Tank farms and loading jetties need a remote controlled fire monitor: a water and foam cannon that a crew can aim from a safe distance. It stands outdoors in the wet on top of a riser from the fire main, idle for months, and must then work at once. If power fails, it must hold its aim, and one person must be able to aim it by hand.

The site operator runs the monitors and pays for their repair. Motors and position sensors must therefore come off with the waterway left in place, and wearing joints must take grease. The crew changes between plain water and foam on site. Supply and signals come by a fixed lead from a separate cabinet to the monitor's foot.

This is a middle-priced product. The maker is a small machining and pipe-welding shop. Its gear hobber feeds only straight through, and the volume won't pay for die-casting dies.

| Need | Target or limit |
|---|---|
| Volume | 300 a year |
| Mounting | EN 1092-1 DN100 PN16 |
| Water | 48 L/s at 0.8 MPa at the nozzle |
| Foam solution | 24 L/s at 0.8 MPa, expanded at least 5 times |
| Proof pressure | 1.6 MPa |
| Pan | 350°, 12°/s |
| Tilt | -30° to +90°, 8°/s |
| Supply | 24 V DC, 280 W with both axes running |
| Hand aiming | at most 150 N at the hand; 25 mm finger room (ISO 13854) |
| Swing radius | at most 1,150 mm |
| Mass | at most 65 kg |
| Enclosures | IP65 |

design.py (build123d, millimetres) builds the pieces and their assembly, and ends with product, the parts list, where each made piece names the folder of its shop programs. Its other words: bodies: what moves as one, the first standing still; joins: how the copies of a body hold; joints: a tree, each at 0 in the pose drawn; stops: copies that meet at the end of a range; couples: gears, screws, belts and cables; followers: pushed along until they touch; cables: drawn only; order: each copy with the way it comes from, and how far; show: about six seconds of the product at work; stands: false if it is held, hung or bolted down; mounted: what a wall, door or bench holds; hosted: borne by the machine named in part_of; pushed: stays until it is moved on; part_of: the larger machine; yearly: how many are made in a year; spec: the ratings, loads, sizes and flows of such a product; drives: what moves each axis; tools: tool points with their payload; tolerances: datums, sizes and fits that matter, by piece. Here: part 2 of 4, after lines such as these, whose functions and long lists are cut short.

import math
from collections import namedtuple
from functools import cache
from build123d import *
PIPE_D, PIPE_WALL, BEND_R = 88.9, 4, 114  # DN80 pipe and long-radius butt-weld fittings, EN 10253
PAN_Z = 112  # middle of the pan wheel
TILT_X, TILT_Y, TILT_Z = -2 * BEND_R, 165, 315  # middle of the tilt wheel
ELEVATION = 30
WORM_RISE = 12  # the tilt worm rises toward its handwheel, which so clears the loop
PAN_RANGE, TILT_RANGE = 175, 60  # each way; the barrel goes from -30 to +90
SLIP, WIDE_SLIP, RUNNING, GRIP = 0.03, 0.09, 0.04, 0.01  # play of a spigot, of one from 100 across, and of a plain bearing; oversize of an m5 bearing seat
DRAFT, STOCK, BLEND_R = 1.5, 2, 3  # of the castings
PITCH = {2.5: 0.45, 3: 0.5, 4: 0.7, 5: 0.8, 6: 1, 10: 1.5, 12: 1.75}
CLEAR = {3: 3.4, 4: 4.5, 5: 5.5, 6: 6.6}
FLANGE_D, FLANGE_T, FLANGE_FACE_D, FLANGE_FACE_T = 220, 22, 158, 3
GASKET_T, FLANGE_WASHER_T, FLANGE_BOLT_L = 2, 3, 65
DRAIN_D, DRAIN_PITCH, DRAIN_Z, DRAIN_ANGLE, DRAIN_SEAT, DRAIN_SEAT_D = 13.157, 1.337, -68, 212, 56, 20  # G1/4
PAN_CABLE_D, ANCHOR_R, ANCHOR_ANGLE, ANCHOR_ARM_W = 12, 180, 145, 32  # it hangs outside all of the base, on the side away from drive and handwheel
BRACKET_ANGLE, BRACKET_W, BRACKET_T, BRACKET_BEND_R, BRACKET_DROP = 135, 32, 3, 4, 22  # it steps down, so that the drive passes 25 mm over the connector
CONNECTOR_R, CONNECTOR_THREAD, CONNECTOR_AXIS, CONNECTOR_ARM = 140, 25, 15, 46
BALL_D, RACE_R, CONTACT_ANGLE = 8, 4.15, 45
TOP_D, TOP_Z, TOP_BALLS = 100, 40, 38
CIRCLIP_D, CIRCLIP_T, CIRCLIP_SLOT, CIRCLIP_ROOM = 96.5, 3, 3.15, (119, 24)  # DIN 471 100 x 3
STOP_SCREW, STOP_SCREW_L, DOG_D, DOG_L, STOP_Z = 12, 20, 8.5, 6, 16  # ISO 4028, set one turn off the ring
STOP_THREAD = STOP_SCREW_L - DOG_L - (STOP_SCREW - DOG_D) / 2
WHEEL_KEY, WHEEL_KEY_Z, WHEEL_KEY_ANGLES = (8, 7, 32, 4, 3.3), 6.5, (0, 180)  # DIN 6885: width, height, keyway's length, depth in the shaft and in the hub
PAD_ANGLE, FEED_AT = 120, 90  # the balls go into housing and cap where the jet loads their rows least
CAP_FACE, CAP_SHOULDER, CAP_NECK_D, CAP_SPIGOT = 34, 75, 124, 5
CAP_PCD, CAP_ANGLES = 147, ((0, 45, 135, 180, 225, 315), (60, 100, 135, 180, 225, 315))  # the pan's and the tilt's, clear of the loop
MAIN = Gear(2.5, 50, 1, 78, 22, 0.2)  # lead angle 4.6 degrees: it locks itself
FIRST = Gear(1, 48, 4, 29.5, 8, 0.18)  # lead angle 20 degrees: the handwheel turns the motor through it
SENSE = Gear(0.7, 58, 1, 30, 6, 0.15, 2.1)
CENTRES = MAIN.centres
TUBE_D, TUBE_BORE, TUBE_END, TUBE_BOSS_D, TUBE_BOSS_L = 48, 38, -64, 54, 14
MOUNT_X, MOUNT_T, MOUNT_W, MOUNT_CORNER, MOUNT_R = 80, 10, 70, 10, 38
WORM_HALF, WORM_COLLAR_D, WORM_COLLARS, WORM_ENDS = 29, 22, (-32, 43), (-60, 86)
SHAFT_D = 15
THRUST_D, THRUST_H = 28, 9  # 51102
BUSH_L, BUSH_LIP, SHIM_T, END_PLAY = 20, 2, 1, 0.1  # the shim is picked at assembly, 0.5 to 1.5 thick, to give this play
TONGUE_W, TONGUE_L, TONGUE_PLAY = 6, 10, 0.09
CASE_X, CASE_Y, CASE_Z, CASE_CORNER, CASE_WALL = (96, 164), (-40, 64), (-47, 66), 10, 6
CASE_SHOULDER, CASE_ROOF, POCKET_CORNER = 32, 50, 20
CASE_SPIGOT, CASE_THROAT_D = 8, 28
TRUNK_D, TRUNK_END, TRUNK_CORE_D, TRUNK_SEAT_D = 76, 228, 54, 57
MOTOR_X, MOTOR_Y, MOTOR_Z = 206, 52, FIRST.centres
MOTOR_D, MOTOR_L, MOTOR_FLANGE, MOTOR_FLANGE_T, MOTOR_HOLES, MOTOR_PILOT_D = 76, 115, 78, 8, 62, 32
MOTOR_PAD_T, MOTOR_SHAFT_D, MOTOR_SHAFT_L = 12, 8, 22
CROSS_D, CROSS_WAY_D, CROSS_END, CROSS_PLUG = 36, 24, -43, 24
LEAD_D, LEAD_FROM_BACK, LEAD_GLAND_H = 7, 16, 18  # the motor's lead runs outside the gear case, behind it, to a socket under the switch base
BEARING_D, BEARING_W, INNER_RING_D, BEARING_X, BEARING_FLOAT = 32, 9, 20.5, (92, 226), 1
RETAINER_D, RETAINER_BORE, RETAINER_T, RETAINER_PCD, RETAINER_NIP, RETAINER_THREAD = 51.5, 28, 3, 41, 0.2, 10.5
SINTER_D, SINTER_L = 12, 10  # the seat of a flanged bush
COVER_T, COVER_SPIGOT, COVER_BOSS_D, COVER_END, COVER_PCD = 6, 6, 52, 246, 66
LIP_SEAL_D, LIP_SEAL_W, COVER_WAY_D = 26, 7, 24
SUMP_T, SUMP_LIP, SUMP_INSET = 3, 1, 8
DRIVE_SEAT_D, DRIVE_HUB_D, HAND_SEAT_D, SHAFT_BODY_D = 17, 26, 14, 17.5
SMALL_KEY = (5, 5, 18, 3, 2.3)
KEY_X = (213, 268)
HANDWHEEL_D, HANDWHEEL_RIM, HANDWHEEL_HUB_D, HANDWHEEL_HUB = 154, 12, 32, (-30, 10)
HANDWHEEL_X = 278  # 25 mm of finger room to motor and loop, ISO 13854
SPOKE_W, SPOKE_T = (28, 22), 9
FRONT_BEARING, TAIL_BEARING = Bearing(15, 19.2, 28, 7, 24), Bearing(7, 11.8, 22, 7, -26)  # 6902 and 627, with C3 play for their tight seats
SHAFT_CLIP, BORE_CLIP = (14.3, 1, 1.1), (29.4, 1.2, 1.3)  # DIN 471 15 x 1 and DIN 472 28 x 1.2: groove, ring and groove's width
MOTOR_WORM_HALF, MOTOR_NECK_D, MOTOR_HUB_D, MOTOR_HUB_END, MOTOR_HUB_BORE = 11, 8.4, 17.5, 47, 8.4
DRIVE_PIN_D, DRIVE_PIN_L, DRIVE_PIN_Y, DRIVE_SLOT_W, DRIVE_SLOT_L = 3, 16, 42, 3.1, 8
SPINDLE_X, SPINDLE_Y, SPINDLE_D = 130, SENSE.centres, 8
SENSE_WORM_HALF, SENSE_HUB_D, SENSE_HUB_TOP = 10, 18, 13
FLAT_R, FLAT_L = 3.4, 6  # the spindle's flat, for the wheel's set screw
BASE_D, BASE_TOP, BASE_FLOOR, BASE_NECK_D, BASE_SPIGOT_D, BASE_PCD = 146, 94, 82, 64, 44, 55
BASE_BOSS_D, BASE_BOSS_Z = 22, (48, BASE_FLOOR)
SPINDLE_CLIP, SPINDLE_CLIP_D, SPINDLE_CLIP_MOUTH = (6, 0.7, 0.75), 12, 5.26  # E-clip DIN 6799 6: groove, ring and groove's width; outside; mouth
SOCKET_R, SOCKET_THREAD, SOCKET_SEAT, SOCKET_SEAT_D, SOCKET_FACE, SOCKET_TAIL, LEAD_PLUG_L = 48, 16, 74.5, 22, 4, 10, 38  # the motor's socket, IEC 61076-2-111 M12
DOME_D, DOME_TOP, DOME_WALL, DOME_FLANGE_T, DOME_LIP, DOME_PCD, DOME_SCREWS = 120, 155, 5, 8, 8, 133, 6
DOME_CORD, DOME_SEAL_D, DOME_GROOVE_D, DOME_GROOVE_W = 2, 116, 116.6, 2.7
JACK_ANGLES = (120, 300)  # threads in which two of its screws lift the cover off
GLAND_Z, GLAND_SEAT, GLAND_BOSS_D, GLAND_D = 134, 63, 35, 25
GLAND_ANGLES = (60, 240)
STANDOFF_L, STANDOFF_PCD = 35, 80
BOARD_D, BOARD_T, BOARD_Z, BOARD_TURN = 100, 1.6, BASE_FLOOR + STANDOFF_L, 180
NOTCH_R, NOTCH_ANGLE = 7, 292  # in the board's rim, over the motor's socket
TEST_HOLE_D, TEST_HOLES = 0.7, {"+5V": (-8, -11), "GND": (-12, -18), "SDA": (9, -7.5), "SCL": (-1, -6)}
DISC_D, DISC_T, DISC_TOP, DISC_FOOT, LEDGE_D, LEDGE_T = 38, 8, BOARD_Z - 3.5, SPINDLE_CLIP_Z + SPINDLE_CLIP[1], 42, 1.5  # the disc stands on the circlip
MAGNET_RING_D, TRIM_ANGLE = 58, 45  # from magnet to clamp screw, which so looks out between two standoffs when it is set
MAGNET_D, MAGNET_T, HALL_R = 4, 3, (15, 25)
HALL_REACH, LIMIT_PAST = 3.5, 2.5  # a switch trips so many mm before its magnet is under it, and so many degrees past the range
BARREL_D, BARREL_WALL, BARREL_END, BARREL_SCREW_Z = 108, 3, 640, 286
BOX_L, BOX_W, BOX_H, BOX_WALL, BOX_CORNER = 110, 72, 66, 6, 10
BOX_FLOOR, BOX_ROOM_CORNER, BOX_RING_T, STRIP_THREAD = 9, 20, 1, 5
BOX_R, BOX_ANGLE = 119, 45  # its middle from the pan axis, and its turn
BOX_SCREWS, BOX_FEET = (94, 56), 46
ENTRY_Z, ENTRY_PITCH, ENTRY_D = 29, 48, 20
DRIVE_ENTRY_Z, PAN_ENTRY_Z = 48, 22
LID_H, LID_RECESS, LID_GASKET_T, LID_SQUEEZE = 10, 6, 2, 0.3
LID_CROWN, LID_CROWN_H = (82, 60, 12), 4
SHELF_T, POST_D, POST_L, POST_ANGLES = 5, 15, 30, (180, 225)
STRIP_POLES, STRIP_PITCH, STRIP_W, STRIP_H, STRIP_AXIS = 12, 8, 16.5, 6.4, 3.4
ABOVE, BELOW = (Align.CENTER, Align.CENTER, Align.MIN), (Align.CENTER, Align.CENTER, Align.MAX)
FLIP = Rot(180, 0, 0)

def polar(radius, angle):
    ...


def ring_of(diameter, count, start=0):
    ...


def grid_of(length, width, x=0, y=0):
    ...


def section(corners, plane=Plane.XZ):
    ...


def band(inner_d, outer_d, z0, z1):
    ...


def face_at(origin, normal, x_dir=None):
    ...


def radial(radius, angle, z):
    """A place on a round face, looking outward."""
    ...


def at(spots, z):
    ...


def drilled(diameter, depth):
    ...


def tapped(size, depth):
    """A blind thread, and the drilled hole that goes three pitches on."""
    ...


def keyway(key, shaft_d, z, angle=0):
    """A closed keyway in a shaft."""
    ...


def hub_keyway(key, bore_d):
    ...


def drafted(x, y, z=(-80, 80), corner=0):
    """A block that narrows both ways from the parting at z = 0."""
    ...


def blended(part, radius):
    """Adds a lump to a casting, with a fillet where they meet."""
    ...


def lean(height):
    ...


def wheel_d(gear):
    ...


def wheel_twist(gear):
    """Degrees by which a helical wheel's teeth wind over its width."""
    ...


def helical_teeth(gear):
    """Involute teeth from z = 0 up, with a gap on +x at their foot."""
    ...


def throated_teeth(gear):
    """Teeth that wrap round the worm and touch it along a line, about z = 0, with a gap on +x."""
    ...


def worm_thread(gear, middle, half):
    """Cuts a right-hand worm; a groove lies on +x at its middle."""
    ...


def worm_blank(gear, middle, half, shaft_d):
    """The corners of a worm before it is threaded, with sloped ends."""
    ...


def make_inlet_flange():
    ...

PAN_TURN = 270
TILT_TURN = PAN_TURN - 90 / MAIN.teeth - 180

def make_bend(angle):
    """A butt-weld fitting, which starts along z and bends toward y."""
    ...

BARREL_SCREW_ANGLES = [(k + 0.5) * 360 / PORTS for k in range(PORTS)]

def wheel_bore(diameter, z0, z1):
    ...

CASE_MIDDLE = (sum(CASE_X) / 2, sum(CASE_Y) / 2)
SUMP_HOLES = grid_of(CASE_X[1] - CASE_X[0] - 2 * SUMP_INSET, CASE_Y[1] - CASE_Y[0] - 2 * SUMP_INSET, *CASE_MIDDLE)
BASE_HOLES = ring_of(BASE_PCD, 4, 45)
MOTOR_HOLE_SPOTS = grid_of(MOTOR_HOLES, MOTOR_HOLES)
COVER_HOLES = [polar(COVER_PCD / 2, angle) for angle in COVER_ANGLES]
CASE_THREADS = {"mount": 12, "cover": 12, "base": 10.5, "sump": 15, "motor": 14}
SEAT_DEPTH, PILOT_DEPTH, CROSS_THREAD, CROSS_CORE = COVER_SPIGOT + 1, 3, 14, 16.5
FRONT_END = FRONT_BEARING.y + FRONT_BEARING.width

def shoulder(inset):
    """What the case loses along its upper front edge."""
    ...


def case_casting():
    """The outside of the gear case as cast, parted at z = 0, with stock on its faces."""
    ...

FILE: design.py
@cache
def case_core(past=0):
    """The room in the gear case; past: how far it runs out through the openings."""
    with BuildPart() as core:
        add(drafted((CASE_X[0] + CASE_WALL, CASE_X[1] - CASE_WALL), (CASE_Y[0] + CASE_WALL, CASE_Y[1] - CASE_WALL), (CASE_Z[0] - STOCK - past, CASE_ROOF), POCKET_CORNER))
        fillet(core.edges().group_by(Axis.Z)[-1], BLEND_R)
        extrude(shoulder(CASE_WALL), TRUNK_END, mode=Mode.SUBTRACT)
        with Locations(face_at((SPINDLE_X + 6, 0, 0), (1, 0, 0))):
            Cylinder(TRUNK_CORE_D / 2, TRUNK_END + STOCK + 1 + past - SPINDLE_X - 6, align=ABOVE)
            Cylinder(CASE_THROAT_D / 2 - STOCK, SPINDLE_X + 6 - MOUNT_X + CASE_SPIGOT + STOCK + past, align=BELOW)
    return core.part


# The case's turned faces, as (r, x)
CASE_NOSE = [(0, MOUNT_X - 2 * CASE_SPIGOT), (0, MOUNT_X - CASE_SPIGOT), ((TUBE_BORE - SLIP) / 2, MOUNT_X - CASE_SPIGOT, "C0.8"), ((TUBE_BORE - SLIP) / 2, MOUNT_X), (MOUNT_W * 0.7, MOUNT_X),
             (MOUNT_W * 0.7, MOUNT_X - 2 * CASE_SPIGOT)]
CASE_MOUTH = [(0, COVER_END), (TRUNK_D / 2 + 1, COVER_END), (TRUNK_D / 2 + 1, TRUNK_END), (TRUNK_SEAT_D / 2, TRUNK_END, "C0.8"), (TRUNK_SEAT_D / 2, TRUNK_END - SEAT_DEPTH), (0, TRUNK_END - SEAT_DEPTH)]
CASE_SEAT = [(0, CASE_X[0] + 14), (BEARING_D / 2 + 1.5, CASE_X[0] + 14), (BEARING_D / 2 + 1.5, BEARING_X[0] + BEARING_W + 1.5), (BEARING_D / 2, BEARING_X[0] + BEARING_W),
             (BEARING_D / 2, BEARING_X[0] - BEARING_FLOAT), (CASE_THROAT_D / 2, BEARING_X[0] - BEARING_FLOAT), (CASE_THROAT_D / 2, MOUNT_X - 2 * CASE_SPIGOT), (0, MOUNT_X - 2 * CASE_SPIGOT)]
ALONG_X = Plane((0, 0, 0), x_dir=(0, -1, 0), z_dir=(0, 0, 1))


def make_gear_case():
    with BuildPart() as case:
        add(case_casting())
        add(case_core(), mode=Mode.SUBTRACT)
        for corners in (CASE_NOSE, CASE_MOUTH, CASE_SEAT):
            revolve(section(corners, ALONG_X), Axis.X, mode=Mode.SUBTRACT)
        with Locations(face_at((MOUNT_X, 0, 0), (-1, 0, 0), (0, 1, 0))):  # four holes, so that the drive fits either way up
            with PolarLocations(MOUNT_R, 4):
                tapped(6, CASE_THREADS["mount"])
        with Locations(face_at((TRUNK_END, 0, 0), (1, 0, 0), (0, 0, 1))):
            with Locations(*COVER_HOLES):
                tapped(5, CASE_THREADS["cover"])
        with Locations((SPINDLE_X, SPINDLE_Y, CASE_Z[1])):
            Box(CASE_X[1] - CASE_X[0], 100, 5, align=ABOVE, mode=Mode.SUBTRACT)
            drilled(BASE_SPIGOT_D, CASE_Z[1] - CASE_ROOF)
            with Locations(*BASE_HOLES):
                tapped(5, CASE_THREADS["base"])
        with Locations((*CASE_MIDDLE, CASE_Z[0])):
            Box(100, 120, 5, align=BELOW, mode=Mode.SUBTRACT)
        with Locations(*[face_at((x, y, CASE_Z[0]), (0, 0, -1)) for x, y in SUMP_HOLES]):
            tapped(5, CASE_THREADS["sump"])
        with Locations(face_at((MOTOR_X, MOTOR_Y, MOTOR_Z), (0, 1, 0), (1, 0, 0))):
            Box(MOTOR_FLANGE + 4, MOTOR_FLANGE + 4, 5, align=ABOVE, mode=Mode.SUBTRACT)
            drilled(MOTOR_PILOT_D, PILOT_DEPTH)
            drilled(FRONT_BEARING.outside, MOTOR_Y - FRONT_BEARING.y)
            drilled(CROSS_WAY_D, MOTOR_Y)
            drilled(TAIL_BEARING.outside, MOTOR_Y - CROSS_END)
            with Locations((0, 0, FRONT_END - MOTOR_Y)):  # circlip groove
                Cylinder(BORE_CLIP[0] / 2, BORE_CLIP[2], align=ABOVE, mode=Mode.SUBTRACT)
            with Locations((0, 0, -PILOT_DEPTH)):  # the bearing's lead-in
                Cone(FRONT_BEARING.outside / 2, FRONT_BEARING.outside / 2 + 0.6, 0.6, align=BELOW, mode=Mode.SUBTRACT)
            with Locations(*MOTOR_HOLE_SPOTS):
                tapped(5, CASE_THREADS["motor"])
        with Locations(face_at((MOTOR_X, CROSS_END, MOTOR_Z), (0, -1, 0), (1, 0, 0))):
            Box(CROSS_D + 4, 120, 5, align=ABOVE, mode=Mode.SUBTRACT)
            drilled(CROSS_PLUG, CROSS_THREAD)
            drilled(CROSS_PLUG - 1.5, CROSS_CORE)
    return case.part


def sump_outline():
    with BuildSketch() as outline:
        with Locations(CASE_MIDDLE):
            RectangleRounded(CASE_X[1] - CASE_X[0] + 2 * SUMP_LIP, CASE_Y[1] - CASE_Y[0] + 2 * SUMP_LIP, CASE_CORNER)
        with Locations(*SUMP_HOLES):
            Circle(CLEAR[5] / 2, mode=Mode.SUBTRACT)
    return outline.sketch


def make_sump_plate():
    with BuildPart() as plate:
        extrude(sump_outline(), SUMP_T)
    return plate.part


COVER_FOOT, COVER_SEAT, RETAINER_SEAT, LIP_SEAL_X = TRUNK_END - COVER_SPIGOT, BEARING_X[1] + BEARING_W, BEARING_X[1] + RETAINER_NIP, COVER_END - LIP_SEAL_W
COVER = [(BEARING_D / 2, RETAINER_SEAT, "C0.5"), (RETAINER_D / 2 + 0.25, RETAINER_SEAT), (RETAINER_D / 2 + 0.25, COVER_FOOT, "C0.4"), ((TRUNK_SEAT_D - SLIP) / 2, COVER_FOOT, "C0.8"),
         ((TRUNK_SEAT_D - SLIP) / 2, TRUNK_END), (TRUNK_D / 2, TRUNK_END, "C0.5"), (TRUNK_D / 2, TRUNK_END + COVER_T, "C0.5"), (COVER_BOSS_D / 2, TRUNK_END + COVER_T, "R1.5"),
         (COVER_BOSS_D / 2 - 1, COVER_END, "R4"), (LIP_SEAL_D / 2, COVER_END, "C0.6"), (LIP_SEAL_D / 2, LIP_SEAL_X), (COVER_WAY_D / 2, LIP_SEAL_X), (COVER_WAY_D / 2, COVER_SEAT), (BEARING_D / 2, COVER_SEAT)]
RETAINER_HOLES = ring_of(RETAINER_PCD, 3)


def make_bearing_cover():
    with BuildPart() as cover:
        revolve(section(COVER), Axis.Z)
        with Locations(*at(COVER_HOLES, TRUNK_END + COVER_T)):
            drilled(CLEAR[5], COVER_T)
        with Locations(*[place * FLIP for place in at(RETAINER_HOLES, RETAINER_SEAT)]):
            tapped(4, RETAINER_THREAD)
    return cover.part


def make_bearing_retainer():
    with BuildPart() as retainer:
        with BuildSketch():
            Circle(RETAINER_D / 2)
            Circle(RETAINER_BORE / 2, mode=Mode.SUBTRACT)
            with Locations(*RETAINER_HOLES):
                Circle(CLEAR[4] / 2, mode=Mode.SUBTRACT)
        extrude(amount=RETAINER_T)
    return retainer.part


DRIVE_WHEEL_X, HAND_X = MOTOR_X - FIRST.width / 2, [HANDWHEEL_X + end for end in HANDWHEEL_HUB]
TONGUE_X, SHAFT_END, SHAFT_THREAD = WORM_ENDS[1] - TONGUE_L + 1, HAND_X[1] + 0.2, 16  # the handwheel's washer seats on the shaft's end
DRIVE_SHAFT = [(0, TONGUE_X), (SHAFT_D / 2, TONGUE_X, "C0.8"), (SHAFT_D / 2, BEARING_X[0] + BEARING_W), (SHAFT_BODY_D / 2, BEARING_X[0] + BEARING_W),
               *worm_blank(SENSE, SPINDLE_X, SENSE_WORM_HALF, SHAFT_BODY_D), (SHAFT_BODY_D / 2, DRIVE_WHEEL_X - 12), (10.5, DRIVE_WHEEL_X - 6), (10.5, DRIVE_WHEEL_X),
               ((DRIVE_SEAT_D - SLIP) / 2, DRIVE_WHEEL_X), ((DRIVE_SEAT_D - SLIP) / 2, BEARING_X[1] - 0.5, "C0.3"), (SHAFT_D / 2, BEARING_X[1] - 0.5), (SHAFT_D / 2, HAND_X[0]),
               ((HAND_SEAT_D - SLIP) / 2, HAND_X[0]), ((HAND_SEAT_D - SLIP) / 2, SHAFT_END, "C0.6"), (0, SHAFT_END)]
SHAFT_GROOVE = (SHAFT_CLIP[0], COVER_SEAT + SHIM_T + SHAFT_CLIP[1] - SHAFT_CLIP[2], COVER_SEAT + SHIM_T + SHAFT_CLIP[1])


def make_drive_shaft():
    with BuildPart() as shaft:
        revolve(section(DRIVE_SHAFT), Axis.Z)
        worm_thread(SENSE, SPINDLE_X, SENSE_WORM_HALF)
        revolve(band(SHAFT_GROOVE[0], SHAFT_BODY_D, *SHAFT_GROOVE[1:]), Axis.Z, mode=Mode.SUBTRACT)
        for seat_d, z in zip((DRIVE_SEAT_D, HAND_SEAT_D), KEY_X):
            keyway(SMALL_KEY, seat_d, z)
        with Locations(*[radial((TONGUE_W - TONGUE_PLAY) / 2, angle, TONGUE_X + TONGUE_L / 2) for angle in (90, 270)]):
            Box(TONGUE_L, SHAFT_D, SHAFT_D, align=ABOVE, mode=Mode.SUBTRACT)
        with Locations((0, 0, SHAFT_END)):
            tapped(5, SHAFT_THREAD)
    return shaft.part


def make_drive_wheel():
    face, end = FIRST.width / 2, BEARING_X[1] - MOTOR_X
    with BuildPart() as wheel:
        throated_teeth(FIRST)
        revolve(section([(0, face), (DRIVE_HUB_D / 2, face), (DRIVE_HUB_D / 2, end - 1.5), (INNER_RING_D / 2, end), (0, end)]), Axis.Z)
        wheel_bore(DRIVE_SEAT_D, -face, end)
        hub_keyway(SMALL_KEY, DRIVE_SEAT_D)
    return wheel.part


TAIL, FRONT_SEAT = (TAIL_BEARING.y - 0.5, TAIL_BEARING.y + TAIL_BEARING.width), (FRONT_BEARING.y - 3, FRONT_END)
TAIL_GRIP = 0.008  # the 627's seat lies between k5 and m5
TAIL_D, FRONT_D = TAIL_BEARING.bore + TAIL_GRIP, FRONT_BEARING.bore + GRIP
MOTOR_WORM = [(0, TAIL[0]), (TAIL_D / 2, TAIL[0], "C0.5"), (TAIL_D / 2, TAIL[1]), (MOTOR_NECK_D / 2, TAIL[1]), *worm_blank(FIRST, 0, MOTOR_WORM_HALF, MOTOR_NECK_D),
              (MOTOR_NECK_D / 2, FRONT_SEAT[0] - 4, "R2"), (FRONT_D / 2, FRONT_SEAT[0]), (FRONT_D / 2, FRONT_END), (MOTOR_HUB_D / 2, FRONT_END), (MOTOR_HUB_D / 2, MOTOR_HUB_END, "C0.5"),
              (0, MOTOR_HUB_END)]
MOTOR_WORM_GROOVE = (SHAFT_CLIP[0], FRONT_BEARING.y - SHAFT_CLIP[2], FRONT_BEARING.y)
MOTOR_BORE_DEPTH = MOTOR_SHAFT_L - (MOTOR_Y - MOTOR_HUB_END) + 1


def make_motor_worm():
    with BuildPart() as worm:
        revolve(section(MOTOR_WORM), Axis.Z)
        worm_thread(FIRST, 0, MOTOR_WORM_HALF)
        revolve(band(MOTOR_WORM_GROOVE[0], MOTOR_HUB_D, *MOTOR_WORM_GROOVE[1:]), Axis.Z, mode=Mode.SUBTRACT)
        with Locations((0, 0, MOTOR_HUB_END)):
            drilled(MOTOR_HUB_BORE, MOTOR_BORE_DEPTH)
            Cone(MOTOR_HUB_BORE / 2, MOTOR_HUB_BORE / 2 + 0.5, 0.5, align=BELOW, mode=Mode.SUBTRACT)
            Box(2 * MOTOR_HUB_D, DRIVE_SLOT_W, DRIVE_SLOT_L, align=BELOW, mode=Mode.SUBTRACT)
    return worm.part


@cache
def handwheel_casting(stock):
    rim_r, ends = (HANDWHEEL_D - HANDWHEEL_RIM) / 2, (HANDWHEEL_HUB[0] - stock, HANDWHEEL_HUB[1] + stock)
    with BuildPart() as casting:
        Torus(rim_r, HANDWHEEL_RIM / 2)
        revolve(section([(0, ends[0]), *[(HANDWHEEL_HUB_D / 2 - 2 * lean(z), z) for z in (ends[0], 0, ends[1])], (0, ends[1])]), Axis.Z)
        with BuildPart() as spokes:
            for y, width in zip((-rim_r, 0, rim_r), (SPOKE_W[1], *SPOKE_W)):
                with BuildSketch(Plane.XZ.offset(y)):
                    Ellipse(width / 2, SPOKE_T / 2)
            loft(ruled=True)
    return casting.part


def make_handwheel():
    with BuildPart() as handwheel:
        add(handwheel_casting(0))
        Hole(HAND_SEAT_D / 2)
        hub_keyway(SMALL_KEY, HAND_SEAT_D)
    return handwheel.part


# Limit switch box
SENSE_HUB_END, SENSE_SET_Z, SENSE_TIP_R = SENSE_HUB_TOP + SENSE.width / 2, SENSE.width + 5, wheel_d(SENSE) / 2 + SENSE.module
SENSE_HUB = [(SENSE_HUB_D / 2, SENSE.width, "R1"), (SENSE_HUB_D / 2, SENSE_HUB_END, "C0.5"), (SPINDLE_D / 2, SENSE_HUB_END, "C0.6"), (SPINDLE_D / 2, 0, "C0.6")]
SET_ANGLE = 270 - wheel_twist(SENSE) / 2 + 7.25 * 360 / SENSE.teeth  # of the wheel's set screw, with the teeth in mesh
FLAT_Z = SENSE_SET_Z - SENSE.width / 2


def make_sensor_wheel():
    web_r = SENSE_TIP_R - 3 * SENSE.module
    with BuildPart() as wheel:
        helical_teeth(SENSE)
        Cylinder(web_r, SENSE.width, align=ABOVE, mode=Mode.SUBTRACT)
        revolve(section([(web_r, 0), (web_r, SENSE.width), *SENSE_HUB]), Axis.Z)
        with Locations(radial(SENSE_HUB_D / 2, 0, SENSE_SET_Z)):
            drilled(4, SENSE_HUB_D / 2)
    return wheel.part


SPINDLE_R, SPINDLE_COLLAR, SPINDLE_TOP = (SPINDLE_D - RUNNING) / 2, (SENSE_HUB_TOP, BASE_BOSS_Z[0] - 2.2), DISC_TOP - MAGNET_T - 0.5
SPINDLE = [(0, -SENSE.width / 2), (SPINDLE_R, -SENSE.width / 2, "C0.5"), (SPINDLE_R, SPINDLE_COLLAR[0]), (5.5, SPINDLE_COLLAR[0]), (5.5, SPINDLE_COLLAR[1]), (SPINDLE_R, SPINDLE_COLLAR[1]),
           (SPINDLE_R, SPINDLE_TOP, "C0.5"), (0, SPINDLE_TOP)]
SPINDLE_GROOVE = (SPINDLE_CLIP[0], DISC_FOOT - SPINDLE_CLIP[2], DISC_FOOT)


def make_sensor_spindle():
    with BuildPart() as spindle:
        revolve(section(SPINDLE), Axis.Z)
        revolve(band(SPINDLE_GROOVE[0], SPINDLE_D, *SPINDLE_GROOVE[1:]), Axis.Z, mode=Mode.SUBTRACT)
        with Locations(radial(FLAT_R, 0, FLAT_Z)):
            Box(FLAT_L, SPINDLE_D, SPINDLE_D, align=ABOVE, mode=Mode.SUBTRACT)
    return spindle.part


LEDGE_TOP, DISC_R = DISC_TOP - DISC_T, (DISC_D - WIDE_SLIP) / 2
DISC = [(SPINDLE_D / 2, DISC_FOOT, "C0.5"), (SENSE_HUB_D / 2, DISC_FOOT, "C0.5"), (SENSE_HUB_D / 2, LEDGE_TOP - LEDGE_T, "R1"), (LEDGE_D / 2, LEDGE_TOP - LEDGE_T), (LEDGE_D / 2, LEDGE_TOP),
        (DISC_R, LEDGE_TOP), (DISC_R, DISC_TOP, "C0.5"), (SPINDLE_D / 2, DISC_TOP)]
MAGNET_RING = [(DISC_D / 2, LEDGE_TOP, "C0.5"), (MAGNET_RING_D / 2, LEDGE_TOP, "C0.5"), (MAGNET_RING_D / 2, DISC_TOP, "C0.5"), (DISC_D / 2, DISC_TOP, "C0.5")]
# The clamp screws of disc and ring: the mouth of each, and the wall that it goes through. Both lie over the base's rim, where a straight driver reaches them
DISC_CLAMP = radial(SENSE_HUB_D / 2, TRIM_ANGLE, BASE_TOP + 4.5), (SENSE_HUB_D - SPINDLE_D) / 2
RING_CLAMP = radial(MAGNET_RING_D / 2, TRIM_ANGLE, DISC_TOP - DISC_T / 2), (MAGNET_RING_D - DISC_D) / 2


def limit_angle(travel, radius):
    """From a Hall switch to its magnet, with the axis in the middle of its travel."""
    return (travel + LIMIT_PAST) * MAIN.teeth / SENSE.teeth + math.degrees(HALL_REACH / radius)


def magnet_carrier(corners, track_r, clamp):
    """Its magnet lies on +x, south pole up."""
    with BuildPart() as carrier:
        revolve(section(corners), Axis.Z)
        with Locations((track_r, 0, DISC_TOP)):
            drilled(MAGNET_D + 0.1, MAGNET_T)
        with Locations(clamp[0]):
            drilled(4, clamp[1] + 2)
    return carrier.part


def make_magnet_disc():
    return magnet_carrier(DISC, HALL_R[0], DISC_CLAMP)


def make_magnet_ring():
    return magnet_carrier(MAGNET_RING, HALL_R[1], RING_CLAMP)


BASE_SKIN = [(BASE_NECK_D / 2 + 4, CASE_Z[1] + 5, "R4"), (BASE_D / 2, CASE_Z[1] + 10, "R7")]
BASE = [(SINTER_D / 2, BASE_BOSS_Z[0], "C0.5"), (BASE_BOSS_D / 2 - 1, BASE_BOSS_Z[0], "C1"), (BASE_BOSS_D / 2, CASE_Z[1] - 4, "R2"), ((BASE_SPIGOT_D - SLIP) / 2, CASE_Z[1] - 4, "C0.8"),
        ((BASE_SPIGOT_D - SLIP) / 2, CASE_Z[1]), (BASE_NECK_D / 2, CASE_Z[1]), *BASE_SKIN, (BASE_D / 2, BASE_TOP, "C0.5"), (DOME_D / 2 + 0.7, BASE_TOP), (DOME_D / 2, BASE_TOP - 2),
        (DOME_D / 2, BASE_FLOOR, "R2"), (SINTER_D / 2, BASE_FLOOR, "C0.5")]
DOME_HOLES, STANDOFF_HOLES = ring_of(DOME_PCD, DOME_SCREWS, 30), ring_of(STANDOFF_PCD, 4)
JACK_HOLES = [polar(DOME_PCD / 2, angle) for angle in JACK_ANGLES]
DOME_THREAD, STANDOFF_THREAD = 10, 7
SOCKET_SPOT = polar(SOCKET_R, NOTCH_ANGLE + BOARD_TURN)


def make_switch_base():
    with BuildPart() as base:
        revolve(section(BASE), Axis.Z)
        with Locations(*at(BASE_HOLES, BASE_FLOOR)):
            drilled(CLEAR[5], BASE_FLOOR - CASE_Z[1])
        with Locations((*SOCKET_SPOT, SOCKET_SEAT)):
            drilled(SOCKET_SEAT_D, SOCKET_SEAT - CASE_Z[1])
            Hole(SOCKET_THREAD / 2)
        with Locations(*at(STANDOFF_HOLES, BASE_FLOOR)):
            tapped(3, STANDOFF_THREAD)
        with Locations(*at(DOME_HOLES, BASE_TOP)):
            tapped(5, DOME_THREAD)
    return base.part


DOME_FOOT, DOME_SEAT, DOME_GROOVE_Z = BASE_TOP - DOME_LIP, BASE_TOP + DOME_FLANGE_T, BASE_TOP - DOME_LIP + 3
DOME_SKIN = [(DOME_D / 2, DOME_SEAT, "R2"), (DOME_D / 2 - lean(DOME_TOP - DOME_SEAT), DOME_TOP, "R11"), (0, DOME_TOP)]
DOME_ROOM = [(0, DOME_TOP - DOME_WALL), (DOME_D / 2 - DOME_WALL - lean(DOME_TOP - DOME_FOOT), DOME_TOP - DOME_WALL, "R6")]
DOME = [(DOME_D / 2 - DOME_WALL, DOME_FOOT), (DOME_D / 2 - 0.1, DOME_FOOT, "C0.8"), (DOME_D / 2 - 0.1, BASE_TOP), (BASE_D / 2, BASE_TOP), (BASE_D / 2 - lean(DOME_FLANGE_T), DOME_SEAT, "R1.5"), *DOME_SKIN, *DOME_ROOM]


def dome_casting(foot):
    """The outside of a switch cover above the corners of its foot, with stock on the gland's rib, on +x."""
    wide, top = GLAND_BOSS_D / 2 + lean(DOME_TOP - DOME_SEAT), GLAND_Z + GLAND_BOSS_D / 2
    with BuildPart() as rib:
        outline = [(-wide, DOME_SEAT - 1), (wide, DOME_SEAT - 1), (GLAND_BOSS_D / 2, top, "R17"), (-GLAND_BOSS_D / 2, top, "R17")]
        extrude(section(outline, Plane.YZ.offset(DOME_D / 2 - 14)), 20)
        with Locations((0, 0, BASE_TOP)):
            add(drafted((0, GLAND_SEAT + STOCK + 1), (-BASE_D, BASE_D)), mode=Mode.INTERSECT)
    with BuildPart() as casting:
        revolve(section([*foot, DOME[4], *DOME_SKIN], Plane.YZ), Axis.Z)
        blended(rib.part, 2)
    return casting.part


def make_switch_cover():
    with BuildPart() as cover:
        add(dome_casting([(0, DOME_FOOT), *DOME[1:4]]))
        revolve(section([(0, DOME_FOOT), DOME[0], *DOME_ROOM[::-1]]), Axis.Z, mode=Mode.SUBTRACT)
        with Locations((GLAND_SEAT, 0, DOME_SEAT)):
            Box(10, BASE_D, DOME_TOP, align=(Align.MIN, Align.CENTER, Align.MIN), mode=Mode.SUBTRACT)
        revolve(band(DOME_GROOVE_D, BASE_D, DOME_GROOVE_Z, DOME_GROOVE_Z + DOME_GROOVE_W), Axis.Z, mode=Mode.SUBTRACT)
        with Locations(*at(DOME_HOLES, DOME_SEAT)):
            drilled(CLEAR[5], DOME_FLANGE_T)
        with Locations(*at(JACK_HOLES, DOME_SEAT)):
            drilled(5, DOME_FLANGE_T)
        with Locations(radial(GLAND_SEAT, 0, GLAND_Z)):
            drilled(GLAND_D, DOME_D / 4)
    return cover.part


def make_sensor_board():
    with BuildPart() as board:
        with BuildSketch():
            Circle(BOARD_D / 2)
            with Locations(*STANDOFF_HOLES):
                Circle(1.6, mode=Mode.SUBTRACT)
            with Locations(polar(BOARD_D / 2, NOTCH_ANGLE)):
                Circle(NOTCH_R, mode=Mode.SUBTRACT)
            with Locations(*TEST_HOLES.values()):
                Circle(TEST_HOLE_D / 2, mode=Mode.SUBTRACT)
            for place, poles, pitch, *_ in PLUGS.values():
                with Locations(place):
                    with GridLocations(pitch, 1, poles, 1):
                        Circle(PIN_HOLES[pitch] / 2, mode=Mode.SUBTRACT)
        extrude(amount=BOARD_T)
    return board.part


# Junction box
LID_HOLES, FOOT_HOLES = grid_of(*BOX_SCREWS), [(0, -BOX_FEET / 2), (0, BOX_FEET / 2)]
# The entries of the spare glands, the drive cables and the pan cable: side, thread and places
ENTRIES = [(-1, ENTRY_D, [(side * ENTRY_PITCH / 2, ENTRY_Z) for side in (-1, 1)]), (1, GLAND_D, [(side * ENTRY_PITCH / 2, DRIVE_ENTRY_Z) for side in (1, -1)]), (1, ENTRY_D, [(0, PAN_ENTRY_Z)])]
STRIP_HOLES = [(side * STRIP_PITCH * STRIP_POLES / 4, 0) for side in (-1, 1)]
BOX_ROOM = (BOX_L - 2 * BOX_WALL, BOX_W - 2 * BOX_WALL, BOX_ROOM_CORNER)
LID_THREAD, LID_SEAT, LID_EDGE = 10, (8, 4.5), 3
POST_HOLES = [(BOX_R + x, y) for x, y in (polar(CAP_PCD / 2, angle - BOX_ANGLE) for angle in POST_ANGLES)]
ANCHOR_X, ANCHOR_Y = BOX_R + polar(ANCHOR_R, ANCHOR_ANGLE - BOX_ANGLE)[0], polar(ANCHOR_R, ANCHOR_ANGLE - BOX_ANGLE)[1]
SHELF = [(-24, -32, "R8"), (55, -32, "R8"), (55, 24, "R12"), (78, 48, "R12"), *[(ANCHOR_X + side * ANCHOR_ARM_W / 2, ANCHOR_Y + ANCHOR_ARM_W / 2, "R12") for side in (1, -1)], (52, 54, "R12"),
         (30, 32, "R12"), (-24, 32, "R8")]
SINK_D = 13.6


def entries(side, _, spots):
    return [face_at((x, side * BOX_W / 2, z), (0, side, 0), (1, 0, 0)) for x, z in spots]


def make_junction_box():
    with BuildPart() as box:
        with BuildSketch():
            RectangleRounded(BOX_L, BOX_W, BOX_CORNER)
        extrude(amount=BOX_H)
        with BuildSketch(Plane.XY.offset(BOX_FLOOR)):
            RectangleRounded(*BOX_ROOM)
        extrude(amount=BOX_H, mode=Mode.SUBTRACT)
        for entry in ENTRIES:
            with Locations(*entries(*entry)):
                drilled(entry[1], 2 * BOX_WALL)
        with Locations(*at(LID_HOLES, BOX_H)):
            tapped(4, LID_THREAD)
        with Locations(*at(STRIP_HOLES, BOX_FLOOR)):
            tapped(2.5, STRIP_THREAD)
        with Locations(*FOOT_HOLES):
            Hole(CLEAR[5] / 2)
    return box.part


def make_box_lid():
    with BuildPart() as lid:
        with BuildSketch():
            RectangleRounded(BOX_L, BOX_W, BOX_CORNER)
        extrude(amount=LID_H)
        fillet(lid.edges().group_by(Axis.Z)[-1], LID_EDGE)
        with BuildSketch(Plane.XY.offset(LID_H)):
            RectangleRounded(*LID_CROWN)
        extrude(amount=LID_CROWN_H)
        fillet(lid.edges().group_by(Axis.Z)[-1], LID_EDGE)
        with BuildSketch():
            RectangleRounded(*BOX_ROOM)
        extrude(amount=LID_RECESS, mode=Mode.SUBTRACT)
        with Locations(*at(LID_HOLES, LID_H)):
            drilled(*LID_SEAT)
            drilled(CLEAR[4], LID_H)
    return lid.part


def make_lid_gasket():
    with BuildPart() as gasket:
        with BuildSketch():
            RectangleRounded(BOX_L, BOX_W, BOX_CORNER)
            RectangleRounded(*BOX_ROOM, mode=Mode.SUBTRACT)
            with Locations(*LID_HOLES):
                Circle(CLEAR[4] / 2, mode=Mode.SUBTRACT)
        extrude(amount=LID_GASKET_T)
    return gasket.part


def make_box_shelf():
    with BuildPart() as shelf:
        extrude(section(SHELF, Plane.XY), SHELF_T, dir=(0, 0, 1))
        with Locations(*at(POST_HOLES, SHELF_T)):
            CounterSinkHole(CLEAR[6] / 2, SINK_D / 2, counter_sink_angle=90)
        with Locations(*FOOT_HOLES):
            Hole(5 / 2)
        with Locations((ANCHOR_X, ANCHOR_Y)):
            Hole(ENTRY_D / 2)
    return shelf.part


# Bought parts
def hexagon(across_flats, z0, z1, mode=Mode.ADD):
    with BuildSketch(Plane.XY.offset(z0)) as flats:
        RegularPolygon(across_flats / 2, 6, major_radius=False)
    extrude(flats.sketch, z1 - z0, mode=mode)


def turned(corners):
    with BuildPart() as part:
        revolve(section(corners), Axis.Z)
    return part.part


def plain_ring(bore, outside, height):
    return turned([(bore / 2, 0), (outside / 2, 0), (outside / 2, height), (bore / 2, height)])


def screw(size, length, head, key):
    """A shank under the corners of a head, with a hexagon socket."""
    top = head[-1][1]
    with BuildPart() as part:
        revolve(section([(0, -length), (size / 2, -length, f"C{min(0.12 * size, 0.6):.2f}"), *head, (0, top)]), Axis.Z)
        hexagon(key, top - 0.6 * key, top, Mode.SUBTRACT)
    return part.part


@cache
def make_cap_screw(size, length):
    head_d, key = {4: (7, 3), 5: (8.5, 4), 6: (10, 5)}[size]
    return screw(size, length, [(size / 2, 0), (head_d / 2, 0), (head_d / 2, size, "C0.4")], key)


def make_set_screw(size, length):
    return screw(size, length, [(size / 2, 0)], size / 2)


BRASS_TIP_D, BRASS_TIP_OUT, BRASS_TIP_IN = 1.9, 0.9, 1  # of a set screw M4, which leaves no mark that would pull the next setting back

def make_clamp_screw(length, socket):
    with BuildPart() as part:
        with Locations((0, 0, BRASS_TIP_OUT)):
            Cylinder(2, length - BRASS_TIP_OUT, align=ABOVE)
            chamfer(part.edges().filter_by(GeomType.CIRCLE), 0.6 * PITCH[4])
            Cylinder(BRASS_TIP_D / 2, BRASS_TIP_IN, align=ABOVE, mode=Mode.SUBTRACT)
        hexagon(2, length - socket, length, Mode.SUBTRACT)
    return part.part


def make_brass_tip():
    with BuildPart() as tip:
        Cylinder(BRASS_TIP_D / 2, BRASS_TIP_OUT + BRASS_TIP_IN, align=ABOVE)
        chamfer(tip.edges().sort_by(Axis.Z)[0], 0.08 * BRASS_TIP_D)
    return tip.part


def make_button_screw():
    return screw(5, 12, [(2.5, 0), (4.75, 0), (4.75, 0.4), (3.9, 1.7), (2.2, 2.75)], 3)


def make_sunk_screw():
    return screw(6, 55, [(3, -3.72), (6.72, 0)], 4)


def make_pan_screw(size, length):
    head_d, height = {2.5: (5, 2.1), 3: (5.6, 2.4)}[size]
    with BuildPart() as part:
        revolve(section([(0, -length), (size / 2, -length, "C0.3"), (size / 2, 0), (head_d / 2, 0), (head_d / 2, height, "R1.2"), (0, height)]), Axis.Z)
        with Locations((0, 0, height), Location((0, 0, height), (0, 0, 90))):
            Box(size, 0.6, 1.4, align=BELOW, mode=Mode.SUBTRACT)
    return part.part


def make_stop_screw():
    r, tip = STOP_SCREW / 2, -STOP_SCREW_L
    with BuildPart() as part:
        revolve(section([(0, tip), (DOG_D / 2, tip, "C0.3"), (DOG_D / 2, tip + DOG_L), (r, -STOP_THREAD), (r, 0, "C1"), (0, 0)]), Axis.Z)
        hexagon(r, -4.8, 0, Mode.SUBTRACT)
    return part.part


def make_flange_bolt():
    with BuildPart() as bolt:
        revolve(section([(0, 0), (14, 0), (14, 8.8), (12, 10), (0, 10)]), Axis.Z)
        hexagon(24, 0, 10, Mode.INTERSECT)
        revolve(section([(0, -FLANGE_BOLT_L), (8, -FLANGE_BOLT_L, "C0.6"), (8, 0), (0, 0)]), Axis.Z)
    return bolt.part


def make_screw_plug(thread_d, pitch, length, collar_d, collar_t, key):
    neck_r = thread_d / 2 - 0.8 * pitch
    with BuildPart() as plug:
        revolve(section([(0, -length), (thread_d / 2, -length, "C1"), (thread_d / 2, -1.5 * pitch), (neck_r, -1.5 * pitch), (neck_r, 0), (collar_d / 2, 0), (collar_d / 2, collar_t, "C0.5"),
                         (0, collar_t)]), Axis.Z)
        hexagon(key, collar_t - 7, collar_t, Mode.SUBTRACT)
    return plug.part


def make_grease_nipple():
    with BuildPart() as nipple:
        revolve(section([(0, -5.5), (3, -5.5, "C0.6"), (3, 3), (2.45, 4.4), (2.45, 5.8), (3.25, 6.8), (3.25, 7.9), (1.6, 10.5), (0, 10.5)]), Axis.Z)
        hexagon(7, 0, 3)
    return nipple.part


def make_relief_valve():
    with BuildPart() as valve:
        revolve(section([(0, -5.5), (3, -5.5, "C0.6"), (3, 8, "C0.8"), (1.5, 8), (1.5, 9), (0, 9)]), Axis.Z)
        hexagon(7, 0, 4)
    return valve.part


def make_ball():
    with BuildPart() as ball:
        Sphere(BALL_D / 2)
    return ball.part


def make_o_ring(bore, cord):
    with BuildPart() as ring:
        Torus((bore + cord) / 2, cord / 2)
    return ring.part


def make_pin(diameter, length, edge):
    return turned([(0, 0), (diameter / 2, 0, f"C{edge}"), (diameter / 2, length, f"C{edge}"), (0, length)])


def make_key(key, square_end=False):
    with BuildPart() as part:
        with BuildSketch():
            SlotOverall(key[2], key[0])
            if square_end:
                with Locations((key[2] / 2, 0)):
                    Rectangle(key[0], key[0], mode=Mode.SUBTRACT)
        extrude(amount=key[1])
    return part.part


def make_circlip():
    with BuildPart() as clip:
        with BuildSketch():
            with Locations((0, 1.8)):
                Circle(CIRCLIP_D / 2 + 7.2)
            with Locations((0, -CIRCLIP_D / 2 - 4)):
                RectangleRounded(23.8, 10, 1.5)
            Circle(CIRCLIP_D / 2, mode=Mode.SUBTRACT)
            Rectangle(9.8, CIRCLIP_D, align=(Align.CENTER, Align.MAX), mode=Mode.SUBTRACT)
            with Locations((-8.4, -53.6), (8.4, -53.6)):
                Circle(1.75, mode=Mode.SUBTRACT)
        extrude(amount=CIRCLIP_T)
    return clip.part


def make_shaft_clip():
    groove_r = SHAFT_CLIP[0] / 2
    with BuildPart() as clip:
        with BuildSketch():
            with Locations((0, 0.4)):
                Circle(groove_r + 1.8)
            Rectangle(10.1, SHAFT_CLIP[0], align=(Align.CENTER, Align.MAX))  # lugs
            Circle(groove_r + 3.6, mode=Mode.INTERSECT)
            Circle(groove_r, mode=Mode.SUBTRACT)
            Rectangle(3.3, SHAFT_CLIP[0], align=(Align.CENTER, Align.MAX), mode=Mode.SUBTRACT)
            with Locations((-3.35, -8.4), (3.35, -8.4)):
                Circle(0.85, mode=Mode.SUBTRACT)
        extrude(amount=SHAFT_CLIP[1])
    return clip.part


def make_spindle_clip():
    with BuildPart() as clip:
        with BuildSketch():  # without the reliefs between its three lugs
            Circle(SPINDLE_CLIP_D / 2)
            Circle(SPINDLE_CLIP[0] / 2, mode=Mode.SUBTRACT)
            Rectangle(SPINDLE_CLIP_MOUTH, SPINDLE_CLIP_D, align=(Align.CENTER, Align.MAX), mode=Mode.SUBTRACT)
        extrude(amount=SPINDLE_CLIP[1])
    return clip.part


def make_bore_clip():
    groove_r = BORE_CLIP[0] / 2
    with BuildPart() as clip:
        with BuildSketch():
            Circle(groove_r)
            with Locations((0, -0.6)):
                Circle(groove_r - 2.3, mode=Mode.SUBTRACT)
            Rectangle(13.4, groove_r, align=(Align.CENTER, Align.MAX))  # lugs
            Circle(groove_r, mode=Mode.INTERSECT)
            Circle(groove_r - 4.8, mode=Mode.SUBTRACT)
            Rectangle(5.4, BORE_CLIP[0], align=(Align.CENTER, Align.MAX), mode=Mode.SUBTRACT)
            with Locations((-4.7, -10.9), (4.7, -10.9)):
                Circle(1, mode=Mode.SUBTRACT)
        extrude(amount=BORE_CLIP[1])
    return clip.part


def make_spring_pin():
    wall, slot = 0.6, 0.36
    with BuildPart() as pin:
        Cylinder(DRIVE_PIN_D / 2, DRIVE_PIN_L, align=BELOW)
        chamfer(pin.edges().filter_by(GeomType.CIRCLE), wall, wall / 2)
        drilled(DRIVE_PIN_D - 2 * wall, DRIVE_PIN_L)
        with Locations((0, -DRIVE_PIN_D / 2)):
            Box(slot, DRIVE_PIN_D, DRIVE_PIN_L, align=BELOW, mode=Mode.SUBTRACT)
    return pin.part


def make_inner_ring(bearing):
    return plain_ring(bearing.bore, bearing.inner_d, bearing.width)


def make_outer_ring(bearing):
    return plain_ring(bearing.inner_d + 0.5, bearing.outside, bearing.width)


THRUST_BALL, THRUST_PCD = 4.762, (SHAFT_D + THRUST_D) / 2


def make_thrust_washer(bore, outside):
    with BuildPart() as washer:
        revolve(band(bore, outside, 0, 3.2), Axis.Z)
        with Locations((0, 0, THRUST_H / 2 + 0.08)):
            Torus(THRUST_PCD / 2, 0.52 * THRUST_BALL, mode=Mode.SUBTRACT)
    return washer.part


def make_thrust_balls():
    with BuildPart() as balls:
        revolve(band(THRUST_PCD - 5.5, THRUST_PCD + 5.5, -0.8, 0.8), Axis.Z)
        Torus(THRUST_PCD / 2, THRUST_BALL / 2)  # the track of its twelve balls
    return balls.part


def make_lip_seal():
    r, out = SHAFT_D / 2, LIP_SEAL_D / 2
    return turned([(r + 1.5, 0), (out, 0, "C0.5"), (out, LIP_SEAL_W, "C0.5"), (out - 1.5, LIP_SEAL_W), (out - 1.5, 2), (r + 2, 2), (r + 2.6, 6.2), (r + 1.6, 6.6), (r, 5), (r + 1.4, 2)])


def make_flanged_bush():
    return turned([(SPINDLE_D / 2, -SINTER_L, "C0.4"), (SINTER_D / 2, -SINTER_L, "C0.4"), (SINTER_D / 2, 0), (8, 0), (8, 2, "C0.4"), (SPINDLE_D / 2, 2, "C0.4")])


def make_standoff():
    with BuildPart() as standoff:
        hexagon(5.5, 0, STANDOFF_L)
        revolve(section([(0, -6), (1.5, -6, "C0.3"), (1.5, -0.75), (1.2, -0.75), (1.2, 0), (0, 0)]), Axis.Z)
        with Locations((0, 0, STANDOFF_L)):
            drilled(3, 6)
    return standoff.part


GLAND_HEX = 6.5


def make_gland(gland):
    nut_r, sleeve_r, end = gland.flats / 2 - 0.5, gland.cable / 2 + 2.5, gland.height + gland.sleeve
    sleeve = [(sleeve_r, gland.height), (sleeve_r, end - 5), (sleeve_r + 1, end - 5), (sleeve_r + 1, end, "C0.8")] * bool(gland.sleeve)
    with BuildPart() as part:
        revolve(section([(0, -8), (gland.thread / 2, -8, "C0.7"), (gland.thread / 2, GLAND_HEX + 1), (nut_r, GLAND_HEX + 1), (nut_r, gland.height, "R3"), *sleeve, (0, end)]), Axis.Z)
        hexagon(gland.flats, 0, GLAND_HEX)
        hexagon(gland.flats, GLAND_HEX + 1, gland.height - 10)
        Hole(gland.cable / 2 + 0.6)
        revolve(band(gland.cable, gland.seal + 0.1, GLAND_HEX, gland.height - 5), Axis.Z, mode=Mode.SUBTRACT)
    return part.part


def make_gland_seal(gland):
    return plain_ring(gland.cable, gland.seal, gland.height - 5 - GLAND_HEX)


def make_motor_socket():
    with BuildPart() as socket:
        revolve(section([(0, -SOCKET_TAIL), (SOCKET_THREAD / 2, -SOCKET_TAIL, "C0.7"), (SOCKET_THREAD / 2, 0), (0, 0)]), Axis.Z)
        hexagon(18, 0, SOCKET_FACE)
        revolve(band(8.4, 12, SOCKET_FACE - 9, SOCKET_FACE), Axis.Z, mode=Mode.SUBTRACT)
        with Locations((4.2, 0, SOCKET_FACE)):  # keyway
            Box(1.4, 1, 9, align=BELOW, mode=Mode.SUBTRACT)
    return socket.part


def make_motor_plug():
    """Drawn as one piece with its knurled ring."""
    with BuildPart() as plug:
        revolve(section([(4.35, -7), (6, -7, "C0.4"), (6, 0), (7.5, 0, "C0.5"), (7.5, 9, "C0.5"), (7, 9), (7, 24), (5, LEAD_PLUG_L, "C0.5"), (0, LEAD_PLUG_L), (0, 0.5), (4.35, 0.5)]), Axis.Z)
        with Locations((0, 0, LEAD_PLUG_L)):
            drilled(LEAD_D, 12)
    return plug.part


def make_base_connector():
    """Its pins look down, and its cable leaves along +y."""
    arm = face_at((0, 0, CONNECTOR_AXIS), (0, 1, 0), (1, 0, 0))
    with BuildPart() as gland:
        Cylinder(10.5, CONNECTOR_ARM, align=ABOVE)
        hexagon(22, CONNECTOR_ARM - 12, CONNECTOR_ARM - 2)
        with Locations((0, 0, CONNECTOR_ARM)):
            drilled(PAN_CABLE_D, 14)
    with BuildPart() as connector:
        revolve(section([(0, -10), (10, -10), (10, -22), (11.5, -22, "C0.5"), (11.5, -10), (CONNECTOR_THREAD / 2, -10, "C0.7"), (CONNECTOR_THREAD / 2, 0), (15, 0), (15, 3), (12, 3),
                         (12, CONNECTOR_AXIS + 12, "R4"), (0, CONNECTOR_AXIS + 12)]), Axis.Z)
        with Locations(arm):
            add(gland.part)
        with Locations(*at([*ring_of(13, 8), *ring_of(6, 4, 45)], -10)):
            Cylinder(0.6, 7, align=BELOW)
        with Locations((10, 0, -10)):  # key
            Box(2, 2, 11, align=BELOW)
    return connector.part


def make_lock_nut():
    with BuildPart() as nut:
        hexagon(30, 0, 3.5)
        Hole(CONNECTOR_THREAD / 2)
    return nut.part


def make_strip_housing():
    with BuildPart() as housing:
        Box(STRIP_POLES * STRIP_PITCH - 3, 5.1, 2.5, align=ABOVE)
        with GridLocations(STRIP_PITCH, 1, STRIP_POLES, 1):
            Box(STRIP_PITCH - 1, STRIP_W, STRIP_H, align=ABOVE)
            with Locations((0, -4.2), (0, 4.2)):
                Cylinder(3.05, 13, align=ABOVE)
            with Locations((0, -4.2, 13), (0, 4.2, 13)):
                drilled(4.5, 13 - STRIP_AXIS - 1.4)
            with Locations(Location((0, 0, STRIP_AXIS), (90, 0, 0))):
                Cylinder(2.23, STRIP_W, mode=Mode.SUBTRACT)
        with GridLocations(STRIP_PITCH, 1, STRIP_POLES - 1, 1):
            Hole(1.35)
    return housing.part


def make_strip_clamps():
    with BuildPart() as clamps:
        with GridLocations(STRIP_PITCH, 1, STRIP_POLES, 1):
            with Locations(Location((0, 0, STRIP_AXIS), (90, 0, 0))):
                Cylinder(2.2, STRIP_W - 4)
                Cylinder(1.4, STRIP_W, mode=Mode.SUBTRACT)
            with Locations((0, -4.2, STRIP_AXIS + 1.4), (0, 4.2, STRIP_AXIS + 1.4)):  # screws
                Cylinder(1.25, 5, align=ABOVE)
            with Locations((0, -4.2, 11.5), (0, 4.2, 11.5)):
                Cylinder(2, 1.75, align=BELOW)
                Box(5, 0.8, 1.8, mode=Mode.SUBTRACT)
    return clamps.part


# Each plug is drawn as one piece with its header; only the header is soldered, and the crimped contacts latch into the plug after the leads are threaded
# Keyed plugs on the board: place, poles, pitch, depth and mated height
PLUGS = {"Motor supply plug": ((27, -12), 2, 3.96, 8.5, 16.5), "Motor lead plug": ((27, -27), 2, 3.96, 8.5, 16.5), "Signal plug": ((-20, 26), 5, 2.5, 5.75, 10)}
PIN_HOLES = {3.96: 1.7, 2.5: 0.95}


def make_plug(poles, pitch, depth, height):
    with BuildPart() as plug:
        Box(poles * pitch + 2, depth, height, align=ABOVE)
        with Locations((0, depth / 2, 2)):  # latch
            Box(pitch, 2, height - 4, align=ABOVE)
        with Locations((0, 0, height)):
            with GridLocations(pitch, 1, poles, 1):
                drilled(0.7 * pitch, 6)
    return plug.part


LEAD_GLAND = radial(MOTOR_D / 2 + LEAD_GLAND_H, 180, LEAD_FROM_BACK - MOTOR_L) * Rot(0, 0, 30)


def make_motor_stator():
    r, back, front = MOTOR_D / 2, -MOTOR_L, -MOTOR_FLANGE_T
    with BuildPart() as gland:
        hexagon(15, -LEAD_GLAND_H - 3, -6)
        revolve(section([(0, -6), (7.2, -6), (7.2, 0, "R3"), (0, 0)]), Axis.Z)
    with BuildPart() as motor:
        with BuildSketch():
            RectangleRounded(MOTOR_FLANGE, MOTOR_FLANGE, 8)
            with Locations(*MOTOR_HOLE_SPOTS):
                Circle(CLEAR[5] / 2, mode=Mode.SUBTRACT)
        extrude(amount=front)
        revolve(section([(0, back), (r - 16, back, "R30"), (r, back + 5, "R7"), (r, back + 24), (r - 0.7, back + 24), (r - 0.7, back + 25.5), (r, back + 25.5), (r, front),
                         ((MOTOR_PILOT_D - SLIP) / 2, front), ((MOTOR_PILOT_D - SLIP) / 2, PILOT_DEPTH - 0.5, "C0.5"), (0, PILOT_DEPTH - 0.5)]), Axis.Z)
        shaft_r = (MOTOR_SHAFT_D + RUNNING) / 2  # the room for the armature, between bearings and field magnets
        revolve(section([(0, back + 5), (shaft_r, back + 5), (shaft_r, back + 14), (r - 5, back + 14), (r - 5, back + 38), (26, back + 38), (26, -20), (r - 4, -20), (r - 4, front), (shaft_r, front),
                         (shaft_r, PILOT_DEPTH), (0, PILOT_DEPTH)]), Axis.Z, mode=Mode.SUBTRACT)
        with Locations(LEAD_GLAND):
            add(gland.part)
            drilled(LEAD_D, LEAD_GLAND_H + 6)
    return motor.part


def make_motor_rotor():
    r, back = MOTOR_SHAFT_D / 2, -MOTOR_L
    with BuildPart() as rotor:
        revolve(section([(0, back + 6), (r, back + 6), (r, back + 14.1), (6, back + 14.1), (6, back + 17), (11, back + 17), (11, back + 30), (21, back + 31), (21, back + 39), (25.3, back + 39),
                         (25.3, -21), (21, -21), (21, -13), (6, -12), (6, -MOTOR_FLANGE_T - 0.1), (r, -MOTOR_FLANGE_T - 0.1), (r, MOTOR_SHAFT_L, "C0.5"), (0, MOTOR_SHAFT_L)]), Axis.Z)
        with Locations(radial(r, 0, MOTOR_Y - DRIVE_PIN_Y)):
            drilled(DRIVE_PIN_D, MOTOR_SHAFT_D)
    return rotor.part


# Frames: the pan's comes first, then the tilt's
RISER = Pos(0, 0, FLANGE_BOLT_L - FLANGE_WASHER_T - FLANGE_T - GASKET_T)  # the face of the fire main's flange, which the bolts pass through
PAN = RISER * Pos(0, 0, PAN_Z)
TILT = RISER * Pos(TILT_X, TILT_Y, TILT_Z) * Rot(0, -WORM_RISE, 0) * Rot(-90, 0, 0)
SWIVELS = (PAN, TILT)
JOURNALS = (PAN * Rot(0, 0, PAN_TURN), TILT * Rot(0, 0, TILT_TURN))
TUBES = [swivel * Pos(0, -CENTRES, 0) for swivel in SWIVELS]
DRIVES = (TUBES[0], TUBES[1] * Rot(90, 0, 0))
SHAFTS = [drive * face_at((0, 0, 0), (1, 0, 0), (0, 0, 1)) for drive in DRIVES]
WORMS = [drive * face_at((0, 0, 0), (1, 0, 0), (0, -1, 0)) for drive in DRIVES]
MOTORS = [drive * face_at((MOTOR_X, MOTOR_Y, MOTOR_Z), (0, -1, 0), (1, 0, 0)) for drive in DRIVES]
ROTORS = [drive * face_at((MOTOR_X, 0, MOTOR_Z), (0, 1, 0), (0, 0, -1)) * Rot(0, 0, 180 / FIRST.starts) for drive in DRIVES]
SPINDLES = [drive * Pos(SPINDLE_X, SPINDLE_Y, 0) for drive in DRIVES]
FLATS = [spindle * Rot(0, 0, SET_ANGLE) for spindle in SPINDLES]
BOARDS = [spindle * Rot(0, 0, BOARD_TURN) for spindle in SPINDLES]
DISCS = [board * Rot(0, 0, limit_angle(travel, HALL_R[0])) for board, travel in zip(BOARDS, (PAN_RANGE, TILT_RANGE))]
MAGNET_RINGS = [board * Rot(0, 0, 180 - limit_angle(travel, HALL_R[1])) for board, travel in zip(BOARDS, (PAN_RANGE, TILT_RANGE))]
DISC_SCREWS = [disc * radial(SPINDLE_R, TRIM_ANGLE, DISC_CLAMP[0].position.Z) for disc in DISCS]
RING_SCREWS = [ring * radial(DISC_R, TRIM_ANGLE, RING_CLAMP[0].position.Z) for ring in MAGNET_RINGS]
SOCKETS = [spindle * Pos(*SOCKET_SPOT, SOCKET_SEAT) * FLIP for spindle in SPINDLES]
DOMES = [spindle * Rot(0, 0, angle) for spindle, angle in zip(SPINDLES, GLAND_ANGLES)]
BARREL = RISER * Pos(TILT_X, 0, TILT_Z) * Rot(0, ELEVATION - 90, 0)
SHELF_PLACE = PAN * Rot(0, 0, BOX_ANGLE) * Pos(-BOX_R, 0, CAP_FACE + POST_L)
BOX = SHELF_PLACE * Pos(0, 0, SHELF_T)
LID = BOX * Pos(0, 0, BOX_H + LID_GASKET_T - LID_SQUEEZE)
THRUSTS = [worm * place for worm in WORMS for place in (Pos(0, 0, WORM_COLLARS[0] - THRUST_H), Pos(0, 0, WORM_COLLARS[1] + THRUST_H) * FLIP)]
END_CAPS = [tube * face_at((TUBE_END, 0, 0), (-1, 0, 0), (0, 1, 0)) for tube in TUBES]
DRAIN = PAN * radial(DRAIN_SEAT, DRAIN_ANGLE, DRAIN_Z)
CROSS_PLUGS = [drive * face_at((MOTOR_X, CROSS_END, MOTOR_Z), (0, -1, 0)) for drive in DRIVES]
GLANDS = [dome * radial(GLAND_SEAT, 0, GLAND_Z) for dome in DOMES] + [BOX * place for place in entries(*ENTRIES[1])]
ENTRY_GLANDS = [BOX * place for entry in ENTRIES[::2] for place in entries(*entry)]
ANCHOR = SHELF_PLACE * Pos(ANCHOR_X, ANCHOR_Y) * FLIP
BRACKET = RISER * Rot(0, 0, BRACKET_ANGLE) * Pos(0, 0, GASKET_T + FLANGE_T)
CONNECTOR = BRACKET * Pos(CONNECTOR_R, 0, BRACKET_T - BRACKET_DROP)
FEED_ANGLES = (PAD_ANGLE, FEED_AT)
WHEEL_KEYS = [place * radial(TOP_D / 2 - WHEEL_KEY[3], angle, WHEEL_KEY_Z) for place in JOURNALS for angle in WHEEL_KEY_ANGLES]
CAP_SCREWS = [swivel * Pos(*polar(CAP_PCD / 2, angle), CAP_FACE) for swivel, angles in zip(SWIVELS, CAP_ANGLES) for angle in angles if swivel is TILT or angle not in POST_ANGLES]
LOOP = RISER * face_at((0, BEND_R, TILT_Z), (0, 1, 0), (0, 0, -1))
BARREL_SCREWS = [BARREL * radial(BARREL_D / 2, angle, BARREL_SCREW_Z) for angle in BARREL_SCREW_ANGLES]


def each(frames, piece, *places):
    return [frame * place * piece for frame in frames for place in places or [Location()]]


def up(*heights):
    return [Pos(0, 0, z) for z in heights]


if __name__ == "__main__":
    ball, elbow, m4, m5, m6 = make_ball(), make_bend(90), make_cap_screw(4, 16), make_cap_screw(5, 16), make_cap_screw(6, 20)
    assembly = Compound(children=[
        RISER * plain_ring(115, 162, GASKET_T),  # Flange gasket-1
        RISER * Pos(0, 0, GASKET_T) * make_inlet_flange(),  # Inlet flange-1
